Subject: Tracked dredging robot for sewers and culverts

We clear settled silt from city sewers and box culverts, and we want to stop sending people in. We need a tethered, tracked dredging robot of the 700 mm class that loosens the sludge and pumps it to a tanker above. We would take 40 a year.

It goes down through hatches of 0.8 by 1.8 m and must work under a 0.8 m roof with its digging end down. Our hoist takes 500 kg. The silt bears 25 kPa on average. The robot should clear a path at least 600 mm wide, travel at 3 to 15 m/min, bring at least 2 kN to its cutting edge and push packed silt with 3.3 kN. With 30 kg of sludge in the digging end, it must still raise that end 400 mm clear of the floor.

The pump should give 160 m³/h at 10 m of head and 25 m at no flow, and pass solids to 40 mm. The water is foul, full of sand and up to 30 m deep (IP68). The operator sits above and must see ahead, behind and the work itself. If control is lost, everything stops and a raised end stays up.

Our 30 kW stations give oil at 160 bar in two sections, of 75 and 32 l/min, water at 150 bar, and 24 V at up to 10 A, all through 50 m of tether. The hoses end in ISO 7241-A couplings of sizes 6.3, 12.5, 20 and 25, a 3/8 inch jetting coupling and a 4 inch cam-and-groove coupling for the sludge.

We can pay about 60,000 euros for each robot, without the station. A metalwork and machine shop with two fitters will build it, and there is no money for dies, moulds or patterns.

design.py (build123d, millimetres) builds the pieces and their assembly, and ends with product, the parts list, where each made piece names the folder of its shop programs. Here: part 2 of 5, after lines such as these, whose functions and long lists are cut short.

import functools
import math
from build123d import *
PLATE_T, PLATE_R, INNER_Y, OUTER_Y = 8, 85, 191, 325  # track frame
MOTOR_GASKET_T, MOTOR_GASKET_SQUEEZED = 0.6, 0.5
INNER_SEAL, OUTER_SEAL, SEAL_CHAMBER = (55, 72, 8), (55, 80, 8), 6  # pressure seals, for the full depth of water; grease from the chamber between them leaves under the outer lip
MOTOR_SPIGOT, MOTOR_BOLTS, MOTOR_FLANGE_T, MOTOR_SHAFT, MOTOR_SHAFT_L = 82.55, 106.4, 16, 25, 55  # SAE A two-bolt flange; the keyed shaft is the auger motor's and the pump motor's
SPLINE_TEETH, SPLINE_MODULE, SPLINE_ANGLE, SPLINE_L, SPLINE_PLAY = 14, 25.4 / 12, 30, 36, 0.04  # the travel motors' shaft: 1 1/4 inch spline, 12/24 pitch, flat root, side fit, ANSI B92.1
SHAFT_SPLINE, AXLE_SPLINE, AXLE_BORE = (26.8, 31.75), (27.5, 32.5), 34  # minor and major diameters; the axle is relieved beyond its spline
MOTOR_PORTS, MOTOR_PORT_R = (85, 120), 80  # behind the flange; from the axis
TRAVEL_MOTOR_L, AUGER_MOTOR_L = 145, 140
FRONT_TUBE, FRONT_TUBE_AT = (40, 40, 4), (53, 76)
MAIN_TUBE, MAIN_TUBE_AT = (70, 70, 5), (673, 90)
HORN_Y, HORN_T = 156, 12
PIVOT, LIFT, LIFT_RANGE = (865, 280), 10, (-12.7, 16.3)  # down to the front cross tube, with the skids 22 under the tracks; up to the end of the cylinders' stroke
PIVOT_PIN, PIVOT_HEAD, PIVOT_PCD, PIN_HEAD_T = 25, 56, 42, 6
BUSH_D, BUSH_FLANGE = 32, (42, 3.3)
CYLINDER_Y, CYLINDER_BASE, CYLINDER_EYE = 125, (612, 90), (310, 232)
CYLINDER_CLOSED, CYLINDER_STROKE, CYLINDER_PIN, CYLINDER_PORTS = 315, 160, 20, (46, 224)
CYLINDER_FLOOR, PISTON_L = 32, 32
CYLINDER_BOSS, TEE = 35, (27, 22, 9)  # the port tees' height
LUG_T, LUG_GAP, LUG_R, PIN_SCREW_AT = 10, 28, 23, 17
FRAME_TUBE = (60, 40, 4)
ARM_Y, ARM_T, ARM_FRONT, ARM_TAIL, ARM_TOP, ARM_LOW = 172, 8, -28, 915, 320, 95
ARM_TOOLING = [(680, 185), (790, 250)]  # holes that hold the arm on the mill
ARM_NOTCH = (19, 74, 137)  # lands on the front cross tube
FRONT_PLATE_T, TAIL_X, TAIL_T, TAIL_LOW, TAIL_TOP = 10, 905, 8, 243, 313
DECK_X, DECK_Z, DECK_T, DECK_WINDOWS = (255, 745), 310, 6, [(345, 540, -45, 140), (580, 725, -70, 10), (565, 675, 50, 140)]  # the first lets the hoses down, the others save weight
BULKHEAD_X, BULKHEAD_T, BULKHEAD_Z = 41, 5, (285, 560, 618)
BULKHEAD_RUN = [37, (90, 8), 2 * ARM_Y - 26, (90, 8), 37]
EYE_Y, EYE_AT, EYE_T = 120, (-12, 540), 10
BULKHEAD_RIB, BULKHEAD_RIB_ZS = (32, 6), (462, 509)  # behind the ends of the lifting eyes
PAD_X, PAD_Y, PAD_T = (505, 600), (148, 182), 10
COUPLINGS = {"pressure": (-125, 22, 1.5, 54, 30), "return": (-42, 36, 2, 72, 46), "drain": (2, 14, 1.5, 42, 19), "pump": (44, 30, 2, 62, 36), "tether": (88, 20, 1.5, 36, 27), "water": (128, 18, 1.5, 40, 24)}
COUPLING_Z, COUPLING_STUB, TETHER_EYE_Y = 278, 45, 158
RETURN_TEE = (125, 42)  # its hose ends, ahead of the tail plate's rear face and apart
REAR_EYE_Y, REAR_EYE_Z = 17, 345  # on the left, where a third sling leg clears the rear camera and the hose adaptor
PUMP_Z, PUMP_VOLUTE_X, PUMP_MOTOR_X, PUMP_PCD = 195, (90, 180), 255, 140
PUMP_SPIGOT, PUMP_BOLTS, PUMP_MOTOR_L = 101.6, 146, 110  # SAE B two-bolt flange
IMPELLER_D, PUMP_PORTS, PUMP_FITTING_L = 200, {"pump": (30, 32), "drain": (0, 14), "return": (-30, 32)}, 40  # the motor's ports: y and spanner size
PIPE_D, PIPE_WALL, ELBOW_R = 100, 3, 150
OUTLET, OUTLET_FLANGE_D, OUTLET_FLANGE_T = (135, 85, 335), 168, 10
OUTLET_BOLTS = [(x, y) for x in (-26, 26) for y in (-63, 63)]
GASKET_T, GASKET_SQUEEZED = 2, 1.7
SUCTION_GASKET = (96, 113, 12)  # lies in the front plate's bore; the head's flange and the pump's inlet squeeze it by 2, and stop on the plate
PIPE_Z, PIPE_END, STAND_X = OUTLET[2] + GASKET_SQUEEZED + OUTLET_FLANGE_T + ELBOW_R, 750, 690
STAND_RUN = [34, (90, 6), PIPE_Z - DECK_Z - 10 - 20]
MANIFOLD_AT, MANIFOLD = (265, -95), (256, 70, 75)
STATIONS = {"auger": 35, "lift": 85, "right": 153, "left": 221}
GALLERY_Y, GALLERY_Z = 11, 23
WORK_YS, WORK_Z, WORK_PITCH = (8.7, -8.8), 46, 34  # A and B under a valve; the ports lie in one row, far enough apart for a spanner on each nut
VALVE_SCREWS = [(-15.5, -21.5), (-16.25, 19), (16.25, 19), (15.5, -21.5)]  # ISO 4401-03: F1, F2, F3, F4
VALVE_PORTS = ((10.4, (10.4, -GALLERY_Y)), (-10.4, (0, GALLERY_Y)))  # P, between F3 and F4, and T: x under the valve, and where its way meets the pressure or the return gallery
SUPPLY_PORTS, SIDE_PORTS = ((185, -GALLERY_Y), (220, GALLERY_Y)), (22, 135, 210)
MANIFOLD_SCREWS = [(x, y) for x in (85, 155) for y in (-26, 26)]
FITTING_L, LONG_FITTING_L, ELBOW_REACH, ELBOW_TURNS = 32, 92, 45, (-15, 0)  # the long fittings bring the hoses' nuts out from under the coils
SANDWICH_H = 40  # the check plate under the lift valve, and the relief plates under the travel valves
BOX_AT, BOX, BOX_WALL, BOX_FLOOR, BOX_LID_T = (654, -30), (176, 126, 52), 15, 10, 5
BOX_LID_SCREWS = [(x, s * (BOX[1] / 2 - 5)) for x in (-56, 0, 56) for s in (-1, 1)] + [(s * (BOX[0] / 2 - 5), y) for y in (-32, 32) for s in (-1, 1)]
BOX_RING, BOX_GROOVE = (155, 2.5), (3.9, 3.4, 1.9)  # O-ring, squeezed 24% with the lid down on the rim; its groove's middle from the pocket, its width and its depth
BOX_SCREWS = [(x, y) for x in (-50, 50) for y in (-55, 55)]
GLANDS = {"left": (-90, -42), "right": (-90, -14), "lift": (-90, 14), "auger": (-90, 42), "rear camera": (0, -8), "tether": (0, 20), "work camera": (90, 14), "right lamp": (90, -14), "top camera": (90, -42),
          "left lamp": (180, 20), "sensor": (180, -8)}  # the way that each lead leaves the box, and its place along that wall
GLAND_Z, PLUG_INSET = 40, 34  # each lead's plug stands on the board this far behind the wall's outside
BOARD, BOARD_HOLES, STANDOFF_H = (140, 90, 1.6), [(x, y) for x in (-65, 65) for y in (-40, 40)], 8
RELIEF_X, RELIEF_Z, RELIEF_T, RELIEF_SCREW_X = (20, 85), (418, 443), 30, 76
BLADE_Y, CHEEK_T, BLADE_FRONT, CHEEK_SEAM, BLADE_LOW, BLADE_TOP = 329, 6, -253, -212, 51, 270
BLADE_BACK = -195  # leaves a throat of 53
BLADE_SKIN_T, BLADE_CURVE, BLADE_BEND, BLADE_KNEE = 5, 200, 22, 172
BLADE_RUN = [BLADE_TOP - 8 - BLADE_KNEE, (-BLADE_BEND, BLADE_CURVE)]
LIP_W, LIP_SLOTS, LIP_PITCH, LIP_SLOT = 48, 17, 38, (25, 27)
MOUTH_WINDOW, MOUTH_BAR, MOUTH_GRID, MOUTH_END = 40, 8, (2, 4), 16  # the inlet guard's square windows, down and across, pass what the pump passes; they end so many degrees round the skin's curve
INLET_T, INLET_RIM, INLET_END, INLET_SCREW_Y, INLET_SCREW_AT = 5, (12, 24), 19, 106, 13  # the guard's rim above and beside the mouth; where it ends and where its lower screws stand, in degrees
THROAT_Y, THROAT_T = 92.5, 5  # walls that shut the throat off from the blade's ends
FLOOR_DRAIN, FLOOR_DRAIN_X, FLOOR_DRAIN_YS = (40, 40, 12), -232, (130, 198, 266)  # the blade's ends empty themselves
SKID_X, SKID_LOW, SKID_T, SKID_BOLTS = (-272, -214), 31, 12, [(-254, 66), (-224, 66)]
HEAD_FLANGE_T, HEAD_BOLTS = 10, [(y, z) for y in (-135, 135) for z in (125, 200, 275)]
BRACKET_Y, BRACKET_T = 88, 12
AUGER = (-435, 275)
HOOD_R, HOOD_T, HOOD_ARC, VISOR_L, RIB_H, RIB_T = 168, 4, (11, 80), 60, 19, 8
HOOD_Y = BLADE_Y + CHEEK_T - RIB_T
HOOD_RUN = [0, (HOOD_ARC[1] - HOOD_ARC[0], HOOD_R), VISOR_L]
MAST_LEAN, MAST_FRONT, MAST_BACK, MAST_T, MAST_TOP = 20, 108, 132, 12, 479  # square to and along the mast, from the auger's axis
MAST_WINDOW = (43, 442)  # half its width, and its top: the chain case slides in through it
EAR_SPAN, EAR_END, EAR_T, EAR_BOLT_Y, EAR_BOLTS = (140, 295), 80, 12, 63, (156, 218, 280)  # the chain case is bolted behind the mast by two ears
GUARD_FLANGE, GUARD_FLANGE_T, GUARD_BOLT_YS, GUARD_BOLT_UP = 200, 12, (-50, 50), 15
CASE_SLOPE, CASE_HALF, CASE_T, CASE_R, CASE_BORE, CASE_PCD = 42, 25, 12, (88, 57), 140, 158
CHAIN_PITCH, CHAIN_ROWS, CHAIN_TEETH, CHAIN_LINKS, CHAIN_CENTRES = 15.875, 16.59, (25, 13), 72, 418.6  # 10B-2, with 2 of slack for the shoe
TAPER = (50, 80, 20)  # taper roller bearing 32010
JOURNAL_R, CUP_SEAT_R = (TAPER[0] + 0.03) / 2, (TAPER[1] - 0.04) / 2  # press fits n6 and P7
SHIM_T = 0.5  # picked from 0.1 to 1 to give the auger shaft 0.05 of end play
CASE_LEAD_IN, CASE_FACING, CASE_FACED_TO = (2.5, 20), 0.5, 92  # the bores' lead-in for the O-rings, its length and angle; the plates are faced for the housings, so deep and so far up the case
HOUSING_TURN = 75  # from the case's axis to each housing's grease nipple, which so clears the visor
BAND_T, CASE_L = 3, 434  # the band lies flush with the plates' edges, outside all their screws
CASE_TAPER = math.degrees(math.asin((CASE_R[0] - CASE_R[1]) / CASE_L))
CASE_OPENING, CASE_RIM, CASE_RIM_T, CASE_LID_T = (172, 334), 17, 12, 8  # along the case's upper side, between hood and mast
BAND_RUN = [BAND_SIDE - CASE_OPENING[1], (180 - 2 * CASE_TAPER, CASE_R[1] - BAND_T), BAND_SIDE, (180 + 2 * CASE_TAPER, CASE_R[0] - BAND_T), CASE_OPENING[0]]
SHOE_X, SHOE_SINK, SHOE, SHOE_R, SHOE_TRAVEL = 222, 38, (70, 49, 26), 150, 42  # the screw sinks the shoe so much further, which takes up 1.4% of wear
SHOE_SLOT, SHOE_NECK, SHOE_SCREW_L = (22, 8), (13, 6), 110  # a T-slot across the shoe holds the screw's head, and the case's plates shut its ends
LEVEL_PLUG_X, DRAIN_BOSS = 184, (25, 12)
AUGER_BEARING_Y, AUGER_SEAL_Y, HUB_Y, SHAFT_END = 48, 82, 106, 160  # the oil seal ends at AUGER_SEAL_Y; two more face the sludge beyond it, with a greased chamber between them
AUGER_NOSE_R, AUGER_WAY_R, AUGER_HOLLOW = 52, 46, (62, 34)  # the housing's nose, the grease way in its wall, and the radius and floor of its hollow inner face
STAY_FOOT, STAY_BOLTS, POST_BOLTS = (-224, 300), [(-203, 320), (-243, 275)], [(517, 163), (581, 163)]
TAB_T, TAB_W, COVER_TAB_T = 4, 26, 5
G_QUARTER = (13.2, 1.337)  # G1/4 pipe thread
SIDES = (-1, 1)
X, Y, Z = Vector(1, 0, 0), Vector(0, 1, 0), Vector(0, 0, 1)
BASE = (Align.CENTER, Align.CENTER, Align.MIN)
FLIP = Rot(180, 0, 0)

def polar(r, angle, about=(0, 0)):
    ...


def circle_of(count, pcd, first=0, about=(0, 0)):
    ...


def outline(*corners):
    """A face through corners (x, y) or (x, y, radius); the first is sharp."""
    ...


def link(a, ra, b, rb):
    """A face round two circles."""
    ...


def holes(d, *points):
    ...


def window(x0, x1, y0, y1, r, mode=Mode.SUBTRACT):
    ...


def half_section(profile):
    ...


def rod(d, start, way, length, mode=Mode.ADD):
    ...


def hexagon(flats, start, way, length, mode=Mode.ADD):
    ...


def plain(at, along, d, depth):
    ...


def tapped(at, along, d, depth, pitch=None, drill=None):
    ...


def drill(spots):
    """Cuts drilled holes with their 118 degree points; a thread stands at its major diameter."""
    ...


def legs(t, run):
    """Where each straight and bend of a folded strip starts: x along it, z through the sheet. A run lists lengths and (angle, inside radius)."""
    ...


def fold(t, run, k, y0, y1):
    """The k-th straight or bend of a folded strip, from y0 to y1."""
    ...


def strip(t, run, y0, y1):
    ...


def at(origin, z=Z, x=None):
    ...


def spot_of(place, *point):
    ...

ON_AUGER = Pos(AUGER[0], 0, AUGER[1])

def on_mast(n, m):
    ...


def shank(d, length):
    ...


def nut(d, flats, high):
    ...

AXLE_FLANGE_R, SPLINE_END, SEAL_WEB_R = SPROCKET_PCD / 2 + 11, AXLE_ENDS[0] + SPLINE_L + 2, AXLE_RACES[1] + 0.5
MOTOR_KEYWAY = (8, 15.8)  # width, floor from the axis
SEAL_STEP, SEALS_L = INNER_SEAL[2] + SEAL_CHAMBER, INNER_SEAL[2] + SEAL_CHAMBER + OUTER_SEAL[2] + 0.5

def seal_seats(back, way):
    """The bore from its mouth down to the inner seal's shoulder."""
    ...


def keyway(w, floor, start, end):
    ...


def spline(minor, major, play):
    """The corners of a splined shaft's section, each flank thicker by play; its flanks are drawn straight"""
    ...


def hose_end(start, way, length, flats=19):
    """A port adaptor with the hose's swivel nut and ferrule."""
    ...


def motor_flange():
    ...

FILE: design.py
def make_motor_gasket():
    with BuildPart() as gasket:
        with BuildSketch():
            motor_flange()
            holes(MOTOR_SPIGOT, (0, 0))
        extrude(amount=MOTOR_GASKET_T)
    return gasket.part


def orbital_motor(length, shaft):
    """The flange's face lies on z = 0, its ears along x; the ports look along +y."""
    with BuildPart() as motor:
        with BuildSketch(Plane.XY.offset(-MOTOR_FLANGE_T)):
            motor_flange()
        extrude(amount=MOTOR_FLANGE_T)
        revolve(half_section([(0, -length), (40, -length, 3), (40, 12 - length), (43, 12 - length), (43, -70), (40, -66), (40, -1), (MOTOR_SPIGOT / 2 - 0.03, -1), (MOTOR_SPIGOT / 2 - 0.03, 8, 1), (0, 8)]), Axis.Z)
        with Locations((0, 38, -sum(MOTOR_PORTS) / 2)):
            Box(36, 24, 62)
        for z in MOTOR_PORTS:
            hose_end((0, 50, -z), Y, MOTOR_PORT_R - 50)
        revolve(half_section([(0, -60.1), (21.1, -60.1), (21.1, -9.9), (shaft / 2 + 0.05, -9.9), (shaft / 2 + 0.05, 8), (0, 8)]), Axis.Z, mode=Mode.SUBTRACT)
    return motor.part


def make_travel_motor():
    return orbital_motor(TRAVEL_MOTOR_L, SHAFT_SPLINE[1])


def make_auger_motor():
    return orbital_motor(AUGER_MOTOR_L, MOTOR_SHAFT)


def output_shaft(d):
    revolve(half_section([(0, -60), (21, -60), (21, -10), (d / 2, -10), (d / 2, MOTOR_SHAFT_L, 1), (0, MOTOR_SHAFT_L)]), Axis.Z)


def make_motor_shaft():
    """A motor's output shaft with the key that it is sold with."""
    with BuildPart() as shaft:
        output_shaft(MOTOR_SHAFT)
        with BuildSketch(Plane((8.5, 0, MOTOR_SHAFT_L - 19), x_dir=Z, z_dir=X)):
            SlotOverall(32, MOTOR_KEYWAY[0])
        extrude(amount=7)
    return shaft.part


def make_travel_motor_shaft():
    with BuildPart() as shaft:
        output_shaft(SHAFT_SPLINE[1])
        with BuildSketch(Plane.XY.offset(MOTOR_SHAFT_L)):
            Circle(SHAFT_SPLINE[1])
            add(outline(*spline(SHAFT_SPLINE[0], SHAFT_SPLINE[1] + 0.2, 0)), mode=Mode.SUBTRACT)
        extrude(amount=-SPLINE_L, mode=Mode.SUBTRACT)
    return shaft.part


# Chassis

def box_tube(section, length):
    w, h, wall = section
    with BuildPart() as tube:
        with BuildSketch():
            RectangleRounded(w, h, 2 * wall)
            RectangleRounded(w - 2 * wall, h - 2 * wall, wall, mode=Mode.SUBTRACT)
        extrude(amount=length / 2, both=True)
    return tube.part


def round_tube(d, wall, length):
    with BuildPart() as tube:
        Cylinder(d / 2, length, align=BASE)
        Hole(d / 2 - wall)
    return tube.part


def make_front_cross_tube():
    return box_tube(FRONT_TUBE, 2 * INNER_Y)


def make_main_cross_tube():
    return box_tube(MAIN_TUBE, 2 * INNER_Y)


def make_pivot_horn():
    (x, z), half = MAIN_TUBE_AT, MAIN_TUBE[0] / 2
    with BuildPart() as horn:
        with BuildSketch():
            add(outline((x, z - 45), (x + 48, z - 45, 12), (x + 52, 165, 60), (775, 220, 60), (PIVOT[0] + 33, PIVOT[1] - 38, 33), (PIVOT[0] + 33, PIVOT[1] + 33, 33), (PIVOT[0] - 15, PIVOT[1] + 33, 33), (680, 250, 80), (x - 50, 150, 40), (x - 50, z - 45, 12)))
            window(x - half - 0.2, x + half + 0.2, z - half - 0.2, z + half + 0.2, 2 * MAIN_TUBE[2])
            holes(PIVOT_PIN, PIVOT)
            holes(6, *circle_of(3, PIVOT_PCD, 0, PIVOT))
        extrude(amount=HORN_T)
    return horn.part


def cylinder_lug(reach):
    """The pin lies at the origin, the welded edge at x = reach."""
    with BuildPart() as lug:
        with BuildSketch():
            add(outline((reach, -20), (reach, 20), (reach - 10, LUG_R), (-LUG_R, LUG_R, LUG_R - 1), (-LUG_R, -LUG_R - 4, LUG_R - 5), (reach - 10, -LUG_R - 4)))
            holes(CYLINDER_PIN, (0, 0))
            holes(6, (0, -PIN_SCREW_AT))
        extrude(amount=LUG_T)
    return lug.part


def make_base_lug():
    return cylinder_lug(MAIN_TUBE_AT[0] - MAIN_TUBE[0] / 2 - CYLINDER_BASE[0])


def make_rod_lug():
    return cylinder_lug(DECK_Z - DECK_T - FRAME_TUBE[1] - CYLINDER_EYE[1])


# Lift

PIVOT_PIN_L = ARM_Y + ARM_T + 1 - HORN_Y
PIVOT_PIN_R, CYLINDER_PIN_R = PIVOT_PIN / 2 - 0.03, CYLINDER_PIN / 2 - 0.04
PIVOT_PIN_PROFILE = [(0, -PIN_HEAD_T), (PIVOT_HEAD / 2, -PIN_HEAD_T, 0.5), (PIVOT_HEAD / 2, 0, 0.5), (PIVOT_PIN_R, 0), (PIVOT_PIN_R, PIVOT_PIN_L, 1), (0, PIVOT_PIN_L)]
PIVOT_PIN_HOLES = [plain((*p, -PIN_HEAD_T), Z, 6.6, PIN_HEAD_T + 1) for p in circle_of(3, PIVOT_PCD)] + [tapped((0, 0, PIVOT_PIN_L), -Z, 6, 7, drill=12), plain((PIVOT_PIN / 2, 0, PIVOT_PIN_L - 9.5), -X, 3, PIVOT_PIN / 2 - 1)]
CYLINDER_PIN_L = 2 * LUG_T + LUG_GAP + 2
CYLINDER_PIN_PROFILE = [(0, -PIN_HEAD_T), (24, -PIN_HEAD_T, 0.5), (24, 0, 0.5), (CYLINDER_PIN_R, 0), (CYLINDER_PIN_R, CYLINDER_PIN_L, 1.5), (0, CYLINDER_PIN_L)]
CYLINDER_PIN_HOLES = [plain((-PIN_SCREW_AT, 0, -PIN_HEAD_T), Z, 6.6, PIN_HEAD_T + 1)]
PIVOT_BUSH = [(PIVOT_PIN / 2 + 0.05, -BUSH_FLANGE[1], 0.5), (BUSH_FLANGE[0] / 2, -BUSH_FLANGE[1], 0.5), (BUSH_FLANGE[0] / 2, 0), (BUSH_D / 2 + 0.035, 0), (BUSH_D / 2 + 0.035, ARM_T, 0.6), (PIVOT_PIN / 2 + 0.05, ARM_T, 0.5)]


def make_pivot_pin():
    with BuildPart() as pin:
        revolve(half_section(PIVOT_PIN_PROFILE), Axis.Z)
        drill(PIVOT_PIN_HOLES)
    return pin.part


def make_cylinder_pin():
    with BuildPart() as pin:
        revolve(half_section(CYLINDER_PIN_PROFILE), Axis.Z)
        drill(CYLINDER_PIN_HOLES)
    return pin.part


def make_pivot_bush():
    with BuildPart() as bush:
        revolve(half_section(PIVOT_BUSH), Axis.Z)
    return bush.part


def cylinder_eye(x, way):
    rod(40, (x, -12.5, 0), Y, 25)
    with Locations((x + way * 12, 0, 0)):
        Box(24, 25, 32)
    rod(CYLINDER_PIN + 0.2, (x, -12.5, 0), Y, 25, Mode.SUBTRACT)


def make_cylinder_barrel():
    front = CYLINDER_CLOSED - 36
    with BuildPart() as barrel:
        rod(50, (24, 0, 0), X, front - 24)
        chamfer(barrel.edges().filter_by(GeomType.CIRCLE), 2)
        with BuildSketch(Plane.YZ.offset(front - 10)):  # the joint of the screwed gland
            Circle(25)
            Circle(24, mode=Mode.SUBTRACT)
        extrude(amount=1.5, mode=Mode.SUBTRACT)
        for x in CYLINDER_PORTS:
            rod(21.2, (x, 0, 0), Z, CYLINDER_BOSS)
            rod(G_QUARTER[0], (x, 0, CYLINDER_BOSS), -Z, 12, Mode.SUBTRACT)
        rod(40, (CYLINDER_FLOOR, 0, 0), X, CYLINDER_STROKE + PISTON_L, Mode.SUBTRACT)
        rod(25.1, (CYLINDER_FLOOR, 0, 0), X, CYLINDER_CLOSED, Mode.SUBTRACT)
        cylinder_eye(0, 1)
    return barrel.part


def make_port_tee():
    """One branch takes the hose from the valve, or a cap; the cross branches join the two cylinders."""
    with BuildPart() as tee:
        rod(G_QUARTER[0], (0, 0, 0), -Z, 10)
        hose_end((0, 0, 0), Z, TEE[0], 19)
        rod(12, (0, -TEE[1], TEE[2]), Y, 2 * TEE[1])
    return tee.part


def make_cylinder_rod():
    with BuildPart() as ram:
        rod(39.9, (CYLINDER_FLOOR, 0, 0), X, PISTON_L)
        rod(25, (CYLINDER_FLOOR, 0, 0), X, CYLINDER_CLOSED - CYLINDER_FLOOR - 22)
        cylinder_eye(CYLINDER_CLOSED, -1)
    return ram.part


def make_lift_arm():
    x0, x1, top = ARM_NOTCH
    with BuildPart() as arm:
        with BuildSketch():
            add(outline((ARM_FRONT, ARM_LOW), (x0, ARM_LOW, 3), (x0, top, 3), (x1, top, 3), (x1, ARM_LOW, 3), (250, ARM_LOW, 100), (690, 150, 60), (770, 232, 40), (ARM_TAIL, 240, 12), (ARM_TAIL, ARM_TOP, 12),
                        (495, ARM_TOP, 8), (480, DECK_Z, 8), (270, DECK_Z, 8), (240, ARM_TOP, 8), (ARM_FRONT, ARM_TOP, 4)))
            holes(BUSH_D, PIVOT)
            holes(8, *ARM_TOOLING)
        extrude(amount=ARM_T)
    return arm.part


def pump_screws():
    return circle_of(4, PUMP_PCD, 45, (0, PUMP_Z))


def make_front_plate():
    with BuildPart() as plate:
        with BuildSketch():
            window(-ARM_Y, ARM_Y, ARM_LOW, ARM_TOP, 0, Mode.ADD)
            holes(SUCTION_GASKET[1] + 1, (0, PUMP_Z))
            holes(13.5, *pump_screws())
            holes(10, *HEAD_BOLTS)
        extrude(amount=FRONT_PLATE_T)
    return plate.part


def make_suction_gasket():
    bore, outside, t = SUCTION_GASKET
    with BuildPart() as gasket:
        Cylinder(outside / 2, t, align=BASE)
        Hole(bore / 2)
    return gasket.part


def make_tail_plate():
    with BuildPart() as plate:
        with BuildSketch():
            window(-ARM_Y, ARM_Y, TAIL_LOW, TAIL_TOP, 0, Mode.ADD)
            for y, thread, *_ in COUPLINGS.values():
                holes(thread + 0.5, (y, COUPLING_Z))
        extrude(amount=TAIL_T)
    return plate.part


def make_tether_eye():
    with BuildPart() as eye:
        with BuildSketch():
            add(outline((0, -28), (48, -22, 21), (48, 22, 21), (0, 28)))
            holes(20, (26, 0))
        extrude(amount=EYE_T)
    return eye.part


def make_rear_lifting_eye():
    """Straddles the tail plate's upper edge."""
    x = TAIL_X + TAIL_T / 2
    with BuildPart() as eye:
        with BuildSketch():
            add(outline((x, TAIL_TOP - 10), (x + 23, TAIL_TOP - 10, 8), (x + 23, REAR_EYE_Z + 23, 22), (x - 23, REAR_EYE_Z + 23, 22), (x - 23, TAIL_TOP - 10, 8)))
            window(TAIL_X - 0.2, TAIL_X + TAIL_T + 0.2, TAIL_TOP - 11, TAIL_TOP, 0)
            holes(24, (x, REAR_EYE_Z))
        extrude(amount=EYE_T)
    return eye.part


def make_frame_cross_tube():
    return box_tube(FRAME_TUBE, 2 * ARM_Y)


def on_deck(origin, points):
    return [(origin[0] + x, origin[1] + y) for x, y in points]


STAND_SCREWS = [(STAND_X + 14, OUTLET[1] + y) for y in (-25, 25)]


def make_deck():
    with BuildPart() as deck:
        with BuildSketch():
            window(*DECK_X, -ARM_Y, ARM_Y, 0, Mode.ADD)
            for sides in DECK_WINDOWS:
                window(*sides, 15)
            holes(9, *on_deck(MANIFOLD_AT, MANIFOLD_SCREWS))
            holes(34, *on_deck(MANIFOLD_AT, SUPPLY_PORTS))
            holes(6.6, *on_deck(BOX_AT, BOX_SCREWS))
            holes(6, *STAND_SCREWS)
        extrude(amount=DECK_T)
    return deck.part


def make_bulkhead():
    """Folded with y upward; its first flange is the left one."""
    low, shoulder, top = BULKHEAD_Z
    web, places = BULKHEAD_RUN[2], legs(BULKHEAD_T, BULKHEAD_RUN)
    with BuildPart() as bulkhead:
        add(strip(BULKHEAD_T, BULKHEAD_RUN, low, shoulder))
        with BuildSketch(places[2]):
            add(outline((4, shoulder), (10, top, 8), (web - 10, top, 8), (web - 4, shoulder)))
        extrude(amount=BULKHEAD_T)
        with Locations(*[(BULKHEAD_X + 50 - RELIEF_SCREW_X, z, 0) for z in RELIEF_Z]):
            Cylinder(2.5, BULKHEAD_T, align=BASE, mode=Mode.SUBTRACT)
    return bulkhead.part


def make_bulkhead_rib():
    half = ARM_Y - BULKHEAD_T - 0.3
    with BuildPart() as rib:
        with BuildSketch():
            add(outline((BULKHEAD_RIB[0], -half), (BULKHEAD_RIB[0], half), (0, half, 9), (0, -half, 9)))
        extrude(amount=BULKHEAD_RIB[1])
    return rib.part


def make_bulkhead_foot():
    with BuildPart() as foot:
        with BuildSketch():
            add(outline((BULKHEAD_X - 15, ARM_TOP), (BULKHEAD_X + 43, ARM_TOP), (BULKHEAD_X + 43, ARM_TOP + 44, 3), (BULKHEAD_X - 15, ARM_TOP + 44, 3)))
        extrude(amount=ARM_T)
    return foot.part


def make_lifting_eye():
    x, z = EYE_AT
    with BuildPart() as eye:
        with BuildSketch():
            add(outline((BULKHEAD_X, z - 78), (BULKHEAD_X, z - 25), (x + 16, z + 24, 22), (x - 23, z + 24, 22), (x - 14, z - 78, 8)))
            holes(24, EYE_AT)
        extrude(amount=EYE_T)
    return eye.part


def make_post_pad():
    with BuildPart() as pad:
        with BuildSketch():
            window(*PAD_X, *PAD_Y, 4, Mode.ADD)
            holes(8, *POST_BOLTS)
        extrude(amount=PAD_T)
    return pad.part


# Pump and discharge. The pump is drawn about its shaft, z as the frame's x, x as its y.

PUMP_INLET = ARM_FRONT + FRONT_PLATE_T


def make_pump_casing():
    front, back = PUMP_VOLUTE_X
    riser = (OUTLET[1], OUTLET[2] - PUMP_Z, OUTLET[0])
    with BuildPart() as casing:
        revolve(half_section([(0, PUMP_INLET), (85, PUMP_INLET), (85, PUMP_INLET + 18), (56, PUMP_INLET + 18), (56, front - 15), (72, front), (0, front)]), Axis.Z)
        with BuildSketch(Plane.XY.offset(front)):  # volute
            with Locations((6, -4)):
                Circle(128)
        extrude(amount=back - front)
        fillet(casing.edges().filter_by(GeomType.CIRCLE).sort_by(SortBy.RADIUS)[-2:], 22)
        rod(86, (riser[0], 0, riser[2]), Y, riser[1] - 55)
        add(Solid.make_cone(43, 55, 41, Plane((riser[0], riser[1] - 55, riser[2]), z_dir=Y)))
        rod(OUTLET_FLANGE_D, riser, -Y, 14)
        revolve(half_section([(0, back), (95, back), (95, back + 10), (52, back + 16), (52, PUMP_MOTOR_X - 16), (0, PUMP_MOTOR_X - 16)]), Axis.Z)  # bearing frame and oil chamber
        with BuildSketch(Plane.XY.offset(PUMP_MOTOR_X - 16)):
            for s in SIDES:
                add(link((0, 0), 60, (s * PUMP_BOLTS / 2, 0), 14))
            holes(12, *circle_of(2, PUMP_BOLTS))
        extrude(amount=16)
        hexagon(17, (0, 48, back + 37), Y, 12)  # the oil chamber's filler plug
        revolve(half_section([(0, PUMP_INLET), (PIPE_D / 2 - PIPE_WALL, PUMP_INLET), (PIPE_D / 2 - PIPE_WALL, front + 12), (102, front + 12), (112, front + 24), (112, back - 24), (102, back - 12), (20.05, back - 12), (20.05, back + 10),
                              (31.05, back + 10), (31.05, back + 50.1), (20.05, back + 50.1), (20.05, PUMP_MOTOR_X - 10), (PUMP_SPIGOT / 2, PUMP_MOTOR_X - 10), (PUMP_SPIGOT / 2, PUMP_MOTOR_X), (0, PUMP_MOTOR_X)]), Axis.Z, mode=Mode.SUBTRACT)
        rod(70, (riser[0], 10, riser[2]), Y, riser[1], Mode.SUBTRACT)
        add(Solid.make_cone(35, PIPE_D / 2 - PIPE_WALL, 55, Plane((riser[0], riser[1] - 55, riser[2]), z_dir=Y)), mode=Mode.SUBTRACT)
        for p in circle_of(4, PUMP_PCD, 45):
            rod(12, (*p, PUMP_INLET), Z, 18, Mode.SUBTRACT)
        for x, y in OUTLET_BOLTS:
            rod(10, (riser[0] + y, riser[1], riser[2] + x), -Y, 14, Mode.SUBTRACT)
    return casing.part


def make_pump_impeller():
    """Semi-open, with three swept-back vanes that pass 40 mm; it turns upward on the outlet's side. Its shaft carries the bearings' inner rings."""
    (front, back), r = PUMP_VOLUTE_X, IMPELLER_D / 2
    with BuildPart() as impeller:
        revolve(half_section([(0, back - 44), (12, back - 44), (24, back - 24), (r, back - 24), (r, back - 14), (20, back - 14), (20, back + 10.1), (31, back + 10.1), (31, back + 50), (20, back + 50), (20, PUMP_MOTOR_X - 12), (0, PUMP_MOTOR_X - 12)]), Axis.Z)
        vane = Face(Wire([Edge.make_three_point_arc(polar(29, -8), polar(58, -60), polar(r - 2, -112)), Edge.make_line(polar(r - 2, -112), polar(r - 1, -100)), Edge.make_three_point_arc(polar(r - 1, -100), polar(66, -55), polar(36, 0)), Edge.make_line(polar(36, 0), polar(29, -8))]))
        for k in range(3):
            extrude(Pos(0, 0, front + 14) * Rot(0, 0, 120 * k) * vane, back - front - 38, dir=Z)
        rod(MOTOR_SHAFT, (0, 0, PUMP_MOTOR_X - 57), Z, 45, Mode.SUBTRACT)
        keyway(*MOTOR_KEYWAY, PUMP_MOTOR_X - 57, PUMP_MOTOR_X - 12)
    return impeller.part


def make_pump_motor():
    with BuildPart() as motor:
        with BuildSketch(Plane.XY.offset(-MOTOR_FLANGE_T)):
            for s in SIDES:
                add(link((0, 0), 58, (s * PUMP_BOLTS / 2, 0), 14))
            holes(13.5, *circle_of(2, PUMP_BOLTS))
        extrude(amount=MOTOR_FLANGE_T)
        with BuildSketch(Plane.XY.offset(-PUMP_MOTOR_L)):
            RectangleRounded(96, 108, 24)
        extrude(amount=PUMP_MOTOR_L - MOTOR_FLANGE_T)
        rod(PUMP_SPIGOT - 0.06, (0, 0, 0), Z, 9)
        for y, flats in PUMP_PORTS.values():
            hose_end((y, 0, -PUMP_MOTOR_L), -Z, PUMP_FITTING_L, flats)
        revolve(half_section([(0, -60.1), (21.1, -60.1), (21.1, -9.9), (MOTOR_SHAFT / 2 + 0.05, -9.9), (MOTOR_SHAFT / 2 + 0.05, 9), (0, 9)]), Axis.Z, mode=Mode.SUBTRACT)
    return motor.part


def outlet_ring(t):
    with BuildPart() as ring:
        with BuildSketch():
            Circle(OUTLET_FLANGE_D / 2)
            holes(PIPE_D - 2 * PIPE_WALL, (0, 0))
            holes(11, *OUTLET_BOLTS)
        extrude(amount=t)
    return ring.part


def make_outlet_gasket():
    return outlet_ring(GASKET_T)


def make_outlet_flange():
    return outlet_ring(OUTLET_FLANGE_T)


def make_discharge_elbow():
    with BuildPart() as elbow:
        with BuildSketch():
            Circle(PIPE_D / 2)
            holes(PIPE_D - 2 * PIPE_WALL, (0, 0))
        revolve(axis=Axis((ELBOW_R, 0, 0), Y), revolution_arc=90)
    return elbow.part


def make_discharge_pipe():
    return round_tube(PIPE_D, PIPE_WALL, PIPE_END - OUTLET[0] - ELBOW_R)


def make_hose_adaptor():
    """4 inch cam-and-groove adaptor, EN 14420-7."""
    r = PIPE_D / 2
    with BuildPart() as adaptor:
        revolve(half_section([(r - PIPE_WALL, 0), (r, 0), (r, 22), (59.8, 30), (59.8, 42), (55, 47), (55, 55), (59.8, 60), (59.8, 78, 2), (r - PIPE_WALL, 78)]), Axis.Z)
    return adaptor.part


def make_pipe_stand():
    places = legs(TAB_T, STAND_RUN)
    with BuildPart() as stand:
        add(strip(TAB_T, STAND_RUN, -42, 42))
        with Locations(places[2] * Pos(PIPE_Z - DECK_Z - 10, 0, 0)):
            Cylinder(PIPE_D / 2, TAB_T, align=BASE, mode=Mode.SUBTRACT)
        with Locations(*[(x - STAND_X, y - OUTLET[1], 0) for x, y in STAND_SCREWS]):
            Cylinder(3.5, TAB_T, align=BASE, mode=Mode.SUBTRACT)
    return stand.part


# Valves and electrics

GALLERY_HOLES = [tapped((x, s * GALLERY_Y, GALLERY_Z), way, 16, 15, 1.5, MANIFOLD[0] / 2 + 1) for x, way in ((0, X), (MANIFOLD[0], -X)) for s in SIDES]
RELIEF_SEAT = plain((SIDE_PORTS[1], -MANIFOLD[1] / 2, GALLERY_Z), Y, 8, MANIFOLD[1] / 2 + GALLERY_Y)  # reamed; the relief cartridge's nose shuts it between pressure and return


def work_port(name, k):
    """The mouth of a valve's port A or B, and the way out of it. The auger's look ahead, to its relief valve; the others look across the deck."""
    aside = (1, -1)[k] * WORK_PITCH / 2
    return (Vector(0, aside, WORK_Z), -X) if name == "auger" else (Vector(STATIONS[name] + aside, MANIFOLD[1] / 2, WORK_Z), Y)


def leaning_way(top, bottom):
    down = (bottom - top).normalized()
    return plain(top - down * 2.5, down, 7, round((bottom - top).length + 2))


def manifold_holes():
    _, width, top = MANIFOLD
    spots = []
    for name, x in STATIONS.items():
        spots += [leaning_way(Vector(x + port, 0, top), Vector(x + u, v, GALLERY_Z)) for port, (u, v) in VALVE_PORTS]
        for k, y in enumerate(WORK_YS):
            mouth, out = work_port(name, k)
            depth = (mouth - Vector(x, y, WORK_Z)).dot(out)
            spots += [tapped(mouth, -out, 16, 13.5, 1.5, 16), plain(mouth, -out, 8, round(depth + 3)), leaning_way(Vector(x, y, top), mouth - out * depth)]
        spots += [tapped((x + u, v, top), -Z, 5, 12) for u, v in VALVE_SCREWS]
    spots += [tapped((x, y, 0), Z, 22, 15, 1.5, GALLERY_Z - 3) for x, y in SUPPLY_PORTS]
    spots += [tapped((x, -width / 2, GALLERY_Z), Y, 16, 13.5, 1.5, width / 2 - GALLERY_Y - 3) for x in SIDE_PORTS]
    return spots + [tapped((x, y, 0), Z, 8, 13) for x, y in MANIFOLD_SCREWS]


def make_manifold():
    with BuildPart() as block:
        Box(*MANIFOLD, align=(Align.MIN, Align.CENTER, Align.MIN))
        for h in GALLERY_HOLES:  # drilled from both ends
            rod(h["d"], h["at"], h["along"], MANIFOLD[0] / 2, Mode.SUBTRACT)
            rod(h["tap"], h["at"], h["along"], h["tap_depth"], Mode.SUBTRACT)
        drill([*manifold_holes(), RELIEF_SEAT])
    return block.part


VALVE_H, VALVE_PLUG = 42, 75

def make_solenoid_valve():
    with BuildPart() as valve:
        Box(46, 70, VALVE_H, align=BASE)
        for s in SIDES:
            add(Plane((0, s * 35, 23), z_dir=Y * s) * Solid.revolve(half_section([(0, 0), (21, 0), (21, 52, 2), (13, 52), (13, 66, 1.5), (0, 66)]), 360, Axis.Z))
        with Locations((0, 0, VALVE_H)):
            Box(20, 60, 15, align=BASE)
        hose_end((0, 0, VALVE_H + 15), Z, VALVE_PLUG - VALVE_H - 15, 14)
        for p in VALVE_SCREWS:
            rod(5.5, (*p, 0), Z, VALVE_H, Mode.SUBTRACT)
    return valve.part


def sandwich_plate(length):
    add(Solid.make_box(46, length, SANDWICH_H, Plane((-23, -length / 2, 0))))
    for p in VALVE_SCREWS:
        rod(5.5, (*p, 0), Z, SANDWICH_H, Mode.SUBTRACT)


def make_check_plate():
    with BuildPart() as plate:
        sandwich_plate(110)
    return plate.part


def make_relief_plate():
    with BuildPart() as plate:
        sandwich_plate(76)
        for s in SIDES:  # a cartridge for each way of travel, with its capped setting screw
            hose_end((0, s * 38, SANDWICH_H / 2), Y * s, 36, 22)
    return plate.part


def make_supply_elbow():
    with BuildPart() as elbow:
        rod(22, (0, 0, -14), Z, 14)
        hexagon(27, (0, 0, 0), Z, 12)
        rod(21, (0, 0, 12), Z, FITTING_L - 2)
        rod(18, (0, 0, FITTING_L), X, 20)
        hose_end((20, 0, FITTING_L), X, ELBOW_REACH - 20, 24)
        rod(13, (0, 0, -14), Z, FITTING_L + 20, Mode.SUBTRACT)
        rod(12, (0, 0, FITTING_L), X, ELBOW_REACH, Mode.SUBTRACT)
    return elbow.part


def port_stud():
    rod(16, (0, 0, -11), Z, 11)
    hexagon(19, (0, 0, 0), Z, 8)


def hose_fitting_of(length):
    with BuildPart() as fitting:
        port_stud()
        rod(15, (0, 0, 8), Z, length - 30)
        hose_end((0, 0, length - 22), Z, 22)
        rod(8, (0, 0, -11), Z, length + 11, Mode.SUBTRACT)
    return fitting.part


def make_hose_fitting():
    return hose_fitting_of(FITTING_L)


def make_long_fitting():
    return hose_fitting_of(LONG_FITTING_L)


def make_test_point():
    with BuildPart() as point:
        port_stud()
        revolve(half_section([(0, 8), (7, 8), (7, 22), (11, 22), (11, 46, 2), (0, 46)]), Axis.Z)
    return point.part


def make_relief_cartridge():
    with BuildPart() as cartridge:
        port_stud()
        rod(RELIEF_SEAT["d"] - 0.04, (0, 0, 0), -Z, MANIFOLD[1] / 2 + 3)
        hexagon(27, (0, 0, 8), Z, 22)
        rod(20, (0, 0, 30), Z, 14)
        hexagon(17, (0, 0, 44), Z, 8)
    return cartridge.part


SENSOR_L = 52


def make_pressure_sensor():
    with BuildPart() as sensor:
        port_stud()
        revolve(half_section([(0, 8), (10.5, 8), (10.5, 40, 1.5), (6, 40), (6, SENSOR_L), (0, SENSOR_L)]), Axis.Z)
    return sensor.part


def make_port_plug():
    with BuildPart() as plug:
        revolve(half_section([*shank(16, 12), (10.5, 0), (10.5, 3, 0.5), (0, 3)]), Axis.Z)
        hexagon(8, (0, 0, 3), -Z, 7.5, Mode.SUBTRACT)
    return plug.part


def make_auger_relief_valve():
    """Drawn in place on the bulkhead's left flange."""
    y = -ARM_Y - RELIEF_T / 2
    with BuildPart() as valve:
        with Locations((sum(RELIEF_X) / 2, y, sum(RELIEF_Z) / 2)):
            Box(RELIEF_X[1] - RELIEF_X[0], RELIEF_T, 52)
        for z in RELIEF_Z:
            hose_end((RELIEF_X[1], y - 2, z), X, FITTING_L)
            hose_end((RELIEF_X[0] + 10, -ARM_Y, z), Y, FITTING_L, 17)
            rod(5.5, (RELIEF_SCREW_X, -ARM_Y, z), -Y, RELIEF_T, Mode.SUBTRACT)
    return valve.part


def coupling(name):
    """The tail plate's rear face lies on z = 0."""
    _, thread, _, length, _ = COUPLINGS[name]
    r = thread / 2
    with BuildPart() as part:
        revolve(half_section([(0, -COUPLING_STUB), (r - 3, -COUPLING_STUB), (r - 3, -22), (r, -22), (r, 0), (r + 1, 0), (r + 1, length - 26), (r + 4, length - 26), (r + 4, length, 2), (0, length)]), Axis.Z)
        hexagon(thread + 6, (0, 0, 0), Z, 8)
        rod(thread - 6, (0, 0, length), -Z, 15, Mode.SUBTRACT)
    return part.part


def coupling_nut(name):
    _, thread, _, _, flats = COUPLINGS[name]
    return nut(thread, flats, 8)


def make_return_tee():
    """Drawn on the return coupling; the pump motor's oil comes straight in, the valves' by the branch."""
    reach, apart = RETURN_TEE
    with BuildPart() as tee:
        hexagon(36, (0, 0, -27), -Z, 22)
        rod(30, (0, 0, -49), -Z, 36)
        hose_end((0, 0, PUMP_FITTING_L - reach), -Z, PUMP_FITTING_L, 32)
        rod(18, (0, 0, -68), -X, apart)
        rod(21, (-apart, 0, -57), -Z, reach - 57 - FITTING_L)
        hose_end((-apart, 0, FITTING_L - reach), -Z, FITTING_L, 24)
        rod(COUPLINGS["return"][1] - 6, (0, 0, -27), -Z, COUPLING_STUB - 26, Mode.SUBTRACT)
        rod(19, (0, 0, -27), -Z, reach, Mode.SUBTRACT)
    return tee.part


def in_wall(name, inset=0, z=GLAND_Z):
    """A point on a lead's way out of the junction box, so far behind the wall's outside."""
    way, along = GLANDS[name]
    x, y = polar(BOX[way % 180 // 90] / 2 - inset, way)
    return Vector(along, y, z) if way % 180 else Vector(x, along, z)


GLAND_HOLES = [tapped(in_wall(name), polar(-1, way) + (0,), 12, BOX_WALL + 3, 1.5) for name, (way, _) in GLANDS.items()]
JUNCTION_BOX_HOLES = ([tapped((*p, BOX[2]), -Z, 5, 13) for p in BOX_LID_SCREWS] + [tapped((*p, 0), Z, 6, 12) for p in BOX_SCREWS] + [tapped((*p, BOX_FLOOR), -Z, 3, 7, drill=8) for p in BOARD_HOLES])
BOX_POCKET = (BOX[0] - 2 * BOX_WALL, BOX[1] - 2 * BOX_WALL, 8.5)


def round_pocket(out):
    """The length, width and corner radius of a line that runs so far outside the box's pocket."""
    return BOX_POCKET[0] + 2 * out, BOX_POCKET[1] + 2 * out, BOX_POCKET[2] + out


def make_junction_box():
    middle, width, depth = BOX_GROOVE
    with BuildPart() as box:
        with BuildSketch():
            RectangleRounded(*BOX[:2], 2)
        extrude(amount=BOX[2])
        with BuildSketch(Plane.XY.offset(BOX_FLOOR)):
            RectangleRounded(*BOX_POCKET)
        extrude(amount=BOX[2], mode=Mode.SUBTRACT)
        with BuildSketch(Plane.XY.offset(BOX[2])):
            RectangleRounded(*round_pocket(middle + width / 2))
            RectangleRounded(*round_pocket(middle - width / 2), mode=Mode.SUBTRACT)
        extrude(amount=-depth, mode=Mode.SUBTRACT)
        drill(JUNCTION_BOX_HOLES + GLAND_HOLES)
    return box.part


def make_box_ring():
    """As it lies in its groove."""
    with BuildSketch() as line:
        RectangleRounded(*round_pocket(BOX_GROOVE[0]))
    path = line.face().outer_wire()
    with BuildPart() as ring:
        with BuildSketch(Plane(path @ 0, z_dir=path % 0)):
            Circle(BOX_RING[1] / 2)
        sweep(path=path)
    return ring.part


def make_box_lid():
    with BuildPart() as lid:
        with BuildSketch():
            RectangleRounded(*BOX[:2], 2)
            holes(5.5, *BOX_LID_SCREWS)
        extrude(amount=BOX_LID_T)
    return lid.part


def make_cable_gland():
    with BuildPart() as gland:
        revolve(half_section([(3.25, -8), (6, -8), (6, 5.5), (8.3, 5.5), (8.3, 16), (6, 22), (3.25, 22)]), Axis.Z)
        hexagon(15, (0, 0, 0), Z, 3.5)
        rod(6.5, (0, 0, -8), Z, 30, Mode.SUBTRACT)
    return gland.part


def make_standoff():
    with BuildPart() as standoff:
        hexagon(5.5, (0, 0, 0), Z, STANDOFF_H)
        rod(3, (0, 0, -6), Z, 6)
        rod(3, (0, 0, STANDOFF_H), -Z, 6, Mode.SUBTRACT)
    return standoff.part


def make_valve_driver_board():
    with BuildPart() as board:
        with BuildSketch():
            RectangleRounded(*BOARD[:2], 6)
            holes(3.2, *BOARD_HOLES)
        extrude(amount=BOARD[2])
    return board.part


# Blade

BLADE = at((BLADE_FRONT, 0, BLADE_TOP - 8), X, -Z)
LIP = BLADE * legs(BLADE_SKIN_T, BLADE_RUN)[-1]
LIP_EDGE = spot_of(LIP, LIP_W, 0, 0)
BACK_T, TOP_T, FLOOR_T = 5, 8, 5
TOP_END = BLADE_BACK + BACK_T
MOUTH = [count * (MOUTH_WINDOW + MOUTH_BAR) - MOUTH_BAR for count in MOUTH_GRID]
INLET_R = BLADE_CURVE - INLET_T
MOUTH_TOP = MOUTH[0] - math.radians(MOUTH_END) * INLET_R  # above the knee
INLET_RUN = [MOUTH_TOP + INLET_RIM[0], (-INLET_END, INLET_R)]
KNEE = legs(BLADE_SKIN_T, BLADE_RUN)[1]
INLET = KNEE * Pos(-INLET_RUN[0], 0, -INLET_T)
INLET_SCREWS = [place * Pos(0, s * INLET_SCREW_Y, 0) for place in (KNEE * Pos(-MOUTH_TOP, 0, 0), KNEE * legs(BLADE_SKIN_T, [(-INLET_SCREW_AT, BLADE_CURVE)])[1]) for s in SIDES]  # on the skin's face, z pointing into it
SKIN_HOLES = [tapped(spot_of(place, 0, 0, -0.2), place.z_axis.direction, 6, BLADE_SKIN_T + 2.5) for place in INLET_SCREWS]
INLET_HOLES = [plain(spot_of(local, 0, 0, -INLET_T - 0.2), local.z_axis.direction, 6.6, INLET_T + 1.5) for place in INLET_SCREWS for local in [INLET.inverse() * place]]
LIP_BACK = spot_of(LIP, LIP_W, 0, BLADE_SKIN_T)
FLOOR_FRONT = LIP_BACK.X + (BLADE_LOW + FLOOR_T - LIP_BACK.Z) * math.tan(math.radians(BLADE_BEND))


def round_knee(start, end, y0, y1):
    """What a window takes out of the skin or its guard. Its ends are lengths along the guard's face from the knee, negative above it."""
    run = [max(0, -start), (-math.degrees(max(0, start) / INLET_R), INLET_R - 1), (-math.degrees((end - max(0, start)) / INLET_R), INLET_R - 1)]
    pieces = [fold(INLET_T + BLADE_SKIN_T + 2, run, k, y0, y1) for k in ((0, 2) if start < 0 else (2,))]
    return [KNEE * Pos(-run[0], 0, -INLET_T - 1) * piece for piece in pieces]


def rolled_skin():
    """The mouth faces the gap between the two flights, where the auger throws what it has gathered."""
    with BuildPart() as skin:
        add(strip(BLADE_SKIN_T, BLADE_RUN, -BLADE_Y, BLADE_Y))
        add(round_knee(-MOUTH_TOP, MOUTH[0] - MOUTH_TOP, -MOUTH[1] / 2, MOUTH[1] / 2), mode=Mode.SUBTRACT)
    return skin.part


def make_blade_skin():
    with BuildPart() as skin:
        add(rolled_skin())
        drill(SKIN_HOLES)
    return skin.part


def rolled_inlet_guard():
    half, pitch = MOUTH[1] / 2 + INLET_RIM[1], MOUTH_WINDOW + MOUTH_BAR
    corners = [(row * pitch - MOUTH_TOP, column * pitch - MOUTH[1] / 2) for row in range(MOUTH_GRID[0]) for column in range(MOUTH_GRID[1])]
    with BuildPart() as guard:
        add(strip(INLET_T, INLET_RUN, -half, half))
        add([INLET.inverse() * piece for s, y in corners for piece in round_knee(s, s + MOUTH_WINDOW, y, y + MOUTH_WINDOW)], mode=Mode.SUBTRACT)
    return guard.part


def make_inlet_guard():
    """It comes off so that a hand can clear the throat and the suction tube."""
    with BuildPart() as guard:
        add(rolled_inlet_guard())
        drill(INLET_HOLES)
    return guard.part


def make_throat_wall():
    front, radius, low, high = BLADE_FRONT + BLADE_SKIN_T, BLADE_CURVE + BLADE_SKIN_T, BLADE_LOW + FLOOR_T, BLADE_TOP - TOP_T
    with BuildPart() as wall:
        with BuildSketch():
            add(outline((FLOOR_FRONT, low), (BLADE_BACK, low), (BLADE_BACK, high), (front, high), (front, BLADE_KNEE - radius * math.tan(math.radians(BLADE_BEND / 2)), radius)))
        extrude(amount=THROAT_T)
    return wall.part


def make_blade_lip():
    with BuildPart() as lip:
        with BuildSketch():
            window(0, LIP_W, -BLADE_Y, BLADE_Y, 0, Mode.ADD)
            with Locations((LIP_W / 2 - 1, 0)), GridLocations(1, LIP_PITCH, 1, LIP_SLOTS):
                RectangleRounded(*LIP_SLOT, 2, mode=Mode.SUBTRACT)
        extrude(amount=BLADE_SKIN_T)
    return lip.part


def make_blade_back():
    with BuildPart() as back:
        with BuildSketch():
            window(-BLADE_Y, BLADE_Y, BLADE_LOW, BLADE_TOP - TOP_T, 0, Mode.ADD)
            holes(PIPE_D - 2 * PIPE_WALL, (0, PUMP_Z))
        extrude(amount=BACK_T)
    return back.part


def make_blade_top():
    with BuildPart() as top:
        with BuildSketch():
            window(BLADE_FRONT, TOP_END, -BLADE_Y, BLADE_Y, 0, Mode.ADD)
            holes(8, *[(x, s * y) for x, y in STAY_BOLTS for s in SIDES])
        extrude(amount=TOP_T)
    return top.part


def make_blade_floor():
    """It is shut under the throat, so that the pump draws only by the mouth and by the five middle slots of the lip."""
    with BuildPart() as floor:
        with BuildSketch():
            window(FLOOR_FRONT, BLADE_BACK, SKID_T - BLADE_Y + 0.5, BLADE_Y - SKID_T - 0.5, 0, Mode.ADD)
            with Locations(*[(FLOOR_DRAIN_X, s * y) for y in FLOOR_DRAIN_YS for s in SIDES]):
                RectangleRounded(*FLOOR_DRAIN, mode=Mode.SUBTRACT)
        extrude(amount=FLOOR_T)
    return floor.part


def make_blade_cheek():
    with BuildPart() as cheek:
        with BuildSketch():
            add(outline((LIP_EDGE.X - 1, BLADE_LOW), (CHEEK_SEAM, BLADE_LOW), (CHEEK_SEAM, BLADE_TOP), (BLADE_FRONT - 1, BLADE_TOP), (BLADE_FRONT - 1, BLADE_KNEE - BLADE_CURVE * math.tan(math.radians(BLADE_BEND / 2)), BLADE_CURVE)))
            holes(9, *SKID_BOLTS)
        extrude(amount=CHEEK_T)
    return cheek.part


def make_blade_ear():
    with BuildPart() as ear:
        with BuildSketch():
            add(outline((CHEEK_SEAM, BLADE_LOW), (CHEEK_SEAM + 28, BLADE_LOW, 3), (CHEEK_SEAM + 38, BLADE_TOP, 3), (CHEEK_SEAM, BLADE_TOP)))
        extrude(amount=CHEEK_T)
    return ear.part


def make_skid():
    with BuildPart() as skid:
        with BuildSketch():
            add(outline((SKID_X[1], SKID_LOW + 47), (SKID_X[0] + 9, SKID_LOW + 47), (SKID_X[0], SKID_LOW + 24), (SKID_X[0], SKID_LOW, 4), (SKID_X[1], SKID_LOW, 4)))
            holes(8, *SKID_BOLTS)
        extrude(amount=SKID_T)
    return skid.part


HEAD_FLANGE_X = ARM_FRONT - HEAD_FLANGE_T


def make_suction_tube():
    return round_tube(PIPE_D, PIPE_WALL, HEAD_FLANGE_X - BLADE_BACK - BACK_T)


def make_head_flange():
    with BuildPart() as flange:
        with BuildSketch():
            window(-155, 155, ARM_LOW + 5, ARM_TOP - 20, 10, Mode.ADD)
            holes(PIPE_D - 2 * PIPE_WALL, (0, PUMP_Z))
            holes(20, *pump_screws())  # room for the pump screws' heads
            holes(12, *HEAD_BOLTS)
        extrude(amount=HEAD_FLANGE_T)
    return flange.part


def make_head_bracket():
    """Joins blade, hood and mast to the head's flange; its top is the mast's edge rail."""
    with BuildPart() as bracket:
        with BuildSketch():
            add(outline((TOP_END, 110), (HEAD_FLANGE_X, 110), (HEAD_FLANGE_X, 290), (-150, 320, 40), (*on_mast(MAST_BACK, 280), 30), (*on_mast(MAST_BACK, MAST_TOP), 3), (*on_mast(MAST_FRONT, MAST_TOP), 3), (*on_mast(MAST_FRONT, 190), 20),
                        (*polar(HOOD_R + RIB_H + 8, 60, AUGER), 60), polar(HOOD_R + RIB_H - 3, 76, AUGER), polar(HOOD_R, 76, AUGER), polar(HOOD_R, HOOD_ARC[0], AUGER), (BLADE_FRONT, BLADE_TOP + 15), (BLADE_FRONT, BLADE_TOP), (TOP_END, BLADE_TOP)))
            holes(2 * (HOOD_R + HOOD_T), AUGER)
            window(-165, -75, 145, 255, 25)
        extrude(amount=BRACKET_T)
    return bracket.part


# Hood and auger drive

HOOD = ON_AUGER * Rot(0, -HOOD_ARC[0], 0) * at((HOOD_R + HOOD_T, 0, 0), -X, Z)
CASE_OUT = CASE_HALF + CASE_T
HOOD_NOTCH = 64  # degrees that the chain case takes out of the hood


def make_hood():
    with BuildPart() as hood:
        notched = [(HOOD_NOTCH, HOOD_R), (HOOD_RUN[1][0] - HOOD_NOTCH, HOOD_R), VISOR_L]
        add([fold(HOOD_T, notched, 0, *sorted((s * (CASE_OUT + 1.5), s * HOOD_Y))) for s in SIDES] + strip(HOOD_T, notched, -HOOD_Y, HOOD_Y)[1:])
    return hood.part


def make_hood_rib():
    start, end = HOOD_ARC
    inner, outer = HOOD_R, HOOD_R + RIB_H
    tips = [polar(VISOR_L + RIB_T, end + 90, polar(r, end)) for r in (inner, outer)]
    with BuildPart() as rib:
        with BuildSketch():
            with BuildLine():
                CenterArc((0, 0), inner, start, end - start)
                CenterArc((0, 0), outer, start, end - start)
                Polyline(polar(inner, end), *tips, polar(outer, end))
                Line(polar(inner, start), polar(outer, start))
            make_face()
        extrude(amount=RIB_T, dir=Z)
    return rib.part


def make_visor_bar():
    with BuildPart() as bar:
        Box(RIB_H, 2 * HOOD_Y, RIB_T, align=(Align.MIN, Align.CENTER, Align.MIN))
    return bar.part


MAST_FOOT = math.sqrt((HOOD_R + HOOD_T) ** 2 - (MAST_BACK - MAST_T) ** 2)
MAST_HOLES = [tapped((y, MAST_TOP, MAST_T / 2), -Y, 8, 14) for y in GUARD_BOLT_YS]


def make_mast_plate():
    half, top = MAST_WINDOW
    with BuildPart() as plate:
        with BuildSketch():
            add(outline((half, MAST_FOOT), (BRACKET_Y, MAST_FOOT), (BRACKET_Y, MAST_TOP), (-BRACKET_Y, MAST_TOP), (-BRACKET_Y, MAST_FOOT), (-half, MAST_FOOT), (-half, top, 4), (half, top, 4)))
            holes(10, *[(s * EAR_BOLT_Y, m) for m in EAR_BOLTS for s in SIDES])
        extrude(amount=MAST_T)
        drill(MAST_HOLES)
    return plate.part


def make_case_ear():
    with BuildPart() as ear:
        with BuildSketch():
            add(outline((CASE_OUT, EAR_SPAN[0]), (EAR_END, EAR_SPAN[0], 8), (EAR_END, EAR_SPAN[1], 8), (CASE_OUT, EAR_SPAN[1])))
            holes(11, *[(EAR_BOLT_Y, m) for m in EAR_BOLTS])
        extrude(amount=EAR_T)
    return ear.part


CASE_SCREWS = circle_of(6, CASE_PCD, HOUSING_TURN + 30)
CASE_MOUTH_R = CASE_BORE / 2 + CASE_LEAD_IN[0] * math.tan(math.radians(CASE_LEAD_IN[1]))


def case_plate_blank(side):
    """x runs up the case from the auger's axis."""
    with BuildPart() as plate:
        with BuildSketch():
            add(link((0, 0), CASE_R[0], (CASE_L, 0), CASE_R[1]))
            holes(CASE_BORE, (0, 0))
            holes(8, *CASE_SCREWS)  # tapped through inside the band; the screws fill these holes and are set in sealant
            holes(MOTOR_SPIGOT if side > 0 else 16, (CHAIN_CENTRES, 0))
            if side > 0:
                holes(12, *circle_of(2, MOTOR_BOLTS, 0, (CHAIN_CENTRES, 0)))
        extrude(amount=CASE_T)
    return plate.part


def case_plate(side):
    """The welded case is bored through both plates in one holding, and faced on each outside."""
    face = Pos(0, 0, CASE_T - CASE_FACING) if side < 0 else Pos(0, 0, CASE_FACING) * FLIP
    with BuildPart() as plate:
        add(case_plate_blank(side))
        with Locations(face):
            Box(2 * CASE_FACED_TO, 2 * CASE_FACED_TO, CASE_FACING, align=BASE, mode=Mode.SUBTRACT)
        add(face * Pos(0, 0, -CASE_LEAD_IN[0]) * Solid.make_cone(CASE_BORE / 2, CASE_MOUTH_R, CASE_LEAD_IN[0]), mode=Mode.SUBTRACT)
    return plate.part


def make_left_case_plate():
    return case_plate(-1)


def make_right_case_plate():
    return case_plate(1)


# On the case's upper side, x runs up from beside the auger's axis and z points out of the case.
CASE_SIDE = Rot(0, CASE_TAPER, 0) * Pos(0, 0, CASE_R[0])
BAND = CASE_SIDE * Pos(CASE_OPENING[1], 0, 0) * FLIP
CASE_DRAIN = Rot(0, 180 + CASE_SLOPE, 0) * Pos(0, 0, CASE_R[0] - BAND_T - 1)  # straight under the auger's axis
BAND_HOLE = plain(spot_of(BAND.inverse() * CASE_DRAIN, 0, 0, 5), spot_of(BAND.inverse() * CASE_DRAIN, 0, 0, 4) - spot_of(BAND.inverse() * CASE_DRAIN, 0, 0, 5), DRAIN_BOSS[0], 8)
CASE_LID_SCREWS = [(x, s * (CASE_HALF + CASE_RIM - 7.5)) for k in range(4) for x in [CASE_OPENING[0] - 8 + k * (CASE_OPENING[1] - CASE_OPENING[0] + 16) / 3] for s in SIDES]
CASE_RIM_HOLES = [tapped((*p, CASE_RIM_T), -Z, 6, 8, drill=9.5) for p in CASE_LID_SCREWS]
CASE_LID_Z = CASE_RIM_T + GASKET_SQUEEZED + CASE_LID_T
SHOE_FLOOR, SEAL_NUT_H, JAM_NUT_H = SHOE[2] - SHOE_NECK[1] - SHOE_SLOT[1], 11, 6


def rolled_band():
    with BuildPart() as band:
        add(strip(BAND_T, BAND_RUN, -CASE_HALF, CASE_HALF))
    return band.part


def make_case_band():
    with BuildPart() as band:
        add(rolled_band())
        drill([BAND_HOLE])
    return band.part


def make_drain_boss():
    with BuildPart() as boss:
        Cylinder(DRAIN_BOSS[0] / 2 - 0.1, DRAIN_BOSS[1], align=BASE)
        Hole(8)
    return boss.part


def case_lid_outline():
    window(CASE_OPENING[0] - CASE_RIM, CASE_OPENING[1] + CASE_RIM, -CASE_HALF - CASE_RIM, CASE_HALF + CASE_RIM, 6, Mode.ADD)


def rim_blank():
    with BuildPart() as rim:
        with BuildSketch():
            case_lid_outline()
            window(*CASE_OPENING, -CASE_HALF, CASE_HALF, 6)
        extrude(amount=CASE_RIM_T)
    return rim.part


def make_case_rim():
    with BuildPart() as rim:
        add(rim_blank())
        drill(CASE_RIM_HOLES)
    return rim.part


def make_case_gasket():
    with BuildPart() as gasket:
        with BuildSketch():
            case_lid_outline()
            window(*CASE_OPENING, -CASE_HALF, CASE_HALF, 6)
            holes(6.6, *CASE_LID_SCREWS)
        extrude(amount=GASKET_T)
    return gasket.part


def make_case_lid():
    with BuildPart() as lid:
        with BuildSketch():
            case_lid_outline()
            holes(6.6, *CASE_LID_SCREWS)
            holes(12, (SHOE_X, 0))
            holes(16, (LEVEL_PLUG_X, 0))
        extrude(amount=CASE_LID_T)
    return lid.part


def shoe_blank():
    """Its face touches the chain's slack strand at the origin; the case's plates keep it from turning."""
    length, width, high = SHOE
    with BuildPart() as shoe:
        with BuildSketch():
            with Locations((0, SHOE_R)):
                Circle(SHOE_R)
            window(-length / 2, length / 2, 0, high, 0, Mode.INTERSECT)
            fillet(vertices(), 3)
        extrude(amount=width)
    return shoe.part


def make_chain_shoe():
    with BuildPart() as shoe:
        add(shoe_blank())
        with BuildSketch():
            window(-SHOE_SLOT[0] / 2, SHOE_SLOT[0] / 2, SHOE_FLOOR, SHOE_FLOOR + SHOE_SLOT[1], 0, Mode.ADD)
            window(-SHOE_NECK[0] / 2, SHOE_NECK[0] / 2, SHOE_FLOOR, SHOE[2], 0, Mode.ADD)
        extrude(amount=SHOE[1], mode=Mode.SUBTRACT)
    return shoe.part


# The housing and the hub are drawn with z as the distance from the middle plane.
AUGER_FACE, AUGER_FLANGE_T, AUGER_HOUSING_END = CASE_OUT - CASE_FACING, 11, AUGER_SEAL_Y + SEALS_L
AUGER_SEAT, AUGER_SPIGOT_Y, OIL_SEAL_Y = AUGER_FACE + SHIM_T, CASE_HALF + 0.5, AUGER_SEAL_Y - INNER_SEAL[2]
AUGER_FLANGE_Y, CASE_RING_Y, CUP_BACK = AUGER_SEAT + AUGER_FLANGE_T, CASE_HALF + 5, AUGER_BEARING_Y + TAPER[2]
AUGER_HOUSING = [(AUGER_HOLLOW[0], AUGER_SPIGOT_Y, 0.5), (CASE_BORE / 2 - 0.03, AUGER_SPIGOT_Y, 1), (CASE_BORE / 2 - 0.03, AUGER_SEAT), (CASE_R[0], AUGER_SEAT, 0.5), (CASE_R[0], AUGER_FLANGE_Y, 1), (AUGER_NOSE_R, AUGER_FLANGE_Y),
                 (AUGER_NOSE_R, AUGER_HOUSING_END, 1), *seal_seats(AUGER_SEAL_Y, 1)[:3], (INNER_SEAL[1] / 2, OIL_SEAL_Y), (SEAL_WEB_R, OIL_SEAL_Y), (SEAL_WEB_R, CUP_BACK + 3), (36, CUP_BACK + 3), (36, CUP_BACK), (CUP_SEAT_R, CUP_BACK),
                 (CUP_SEAT_R, AUGER_HOLLOW[1], 1), AUGER_HOLLOW]
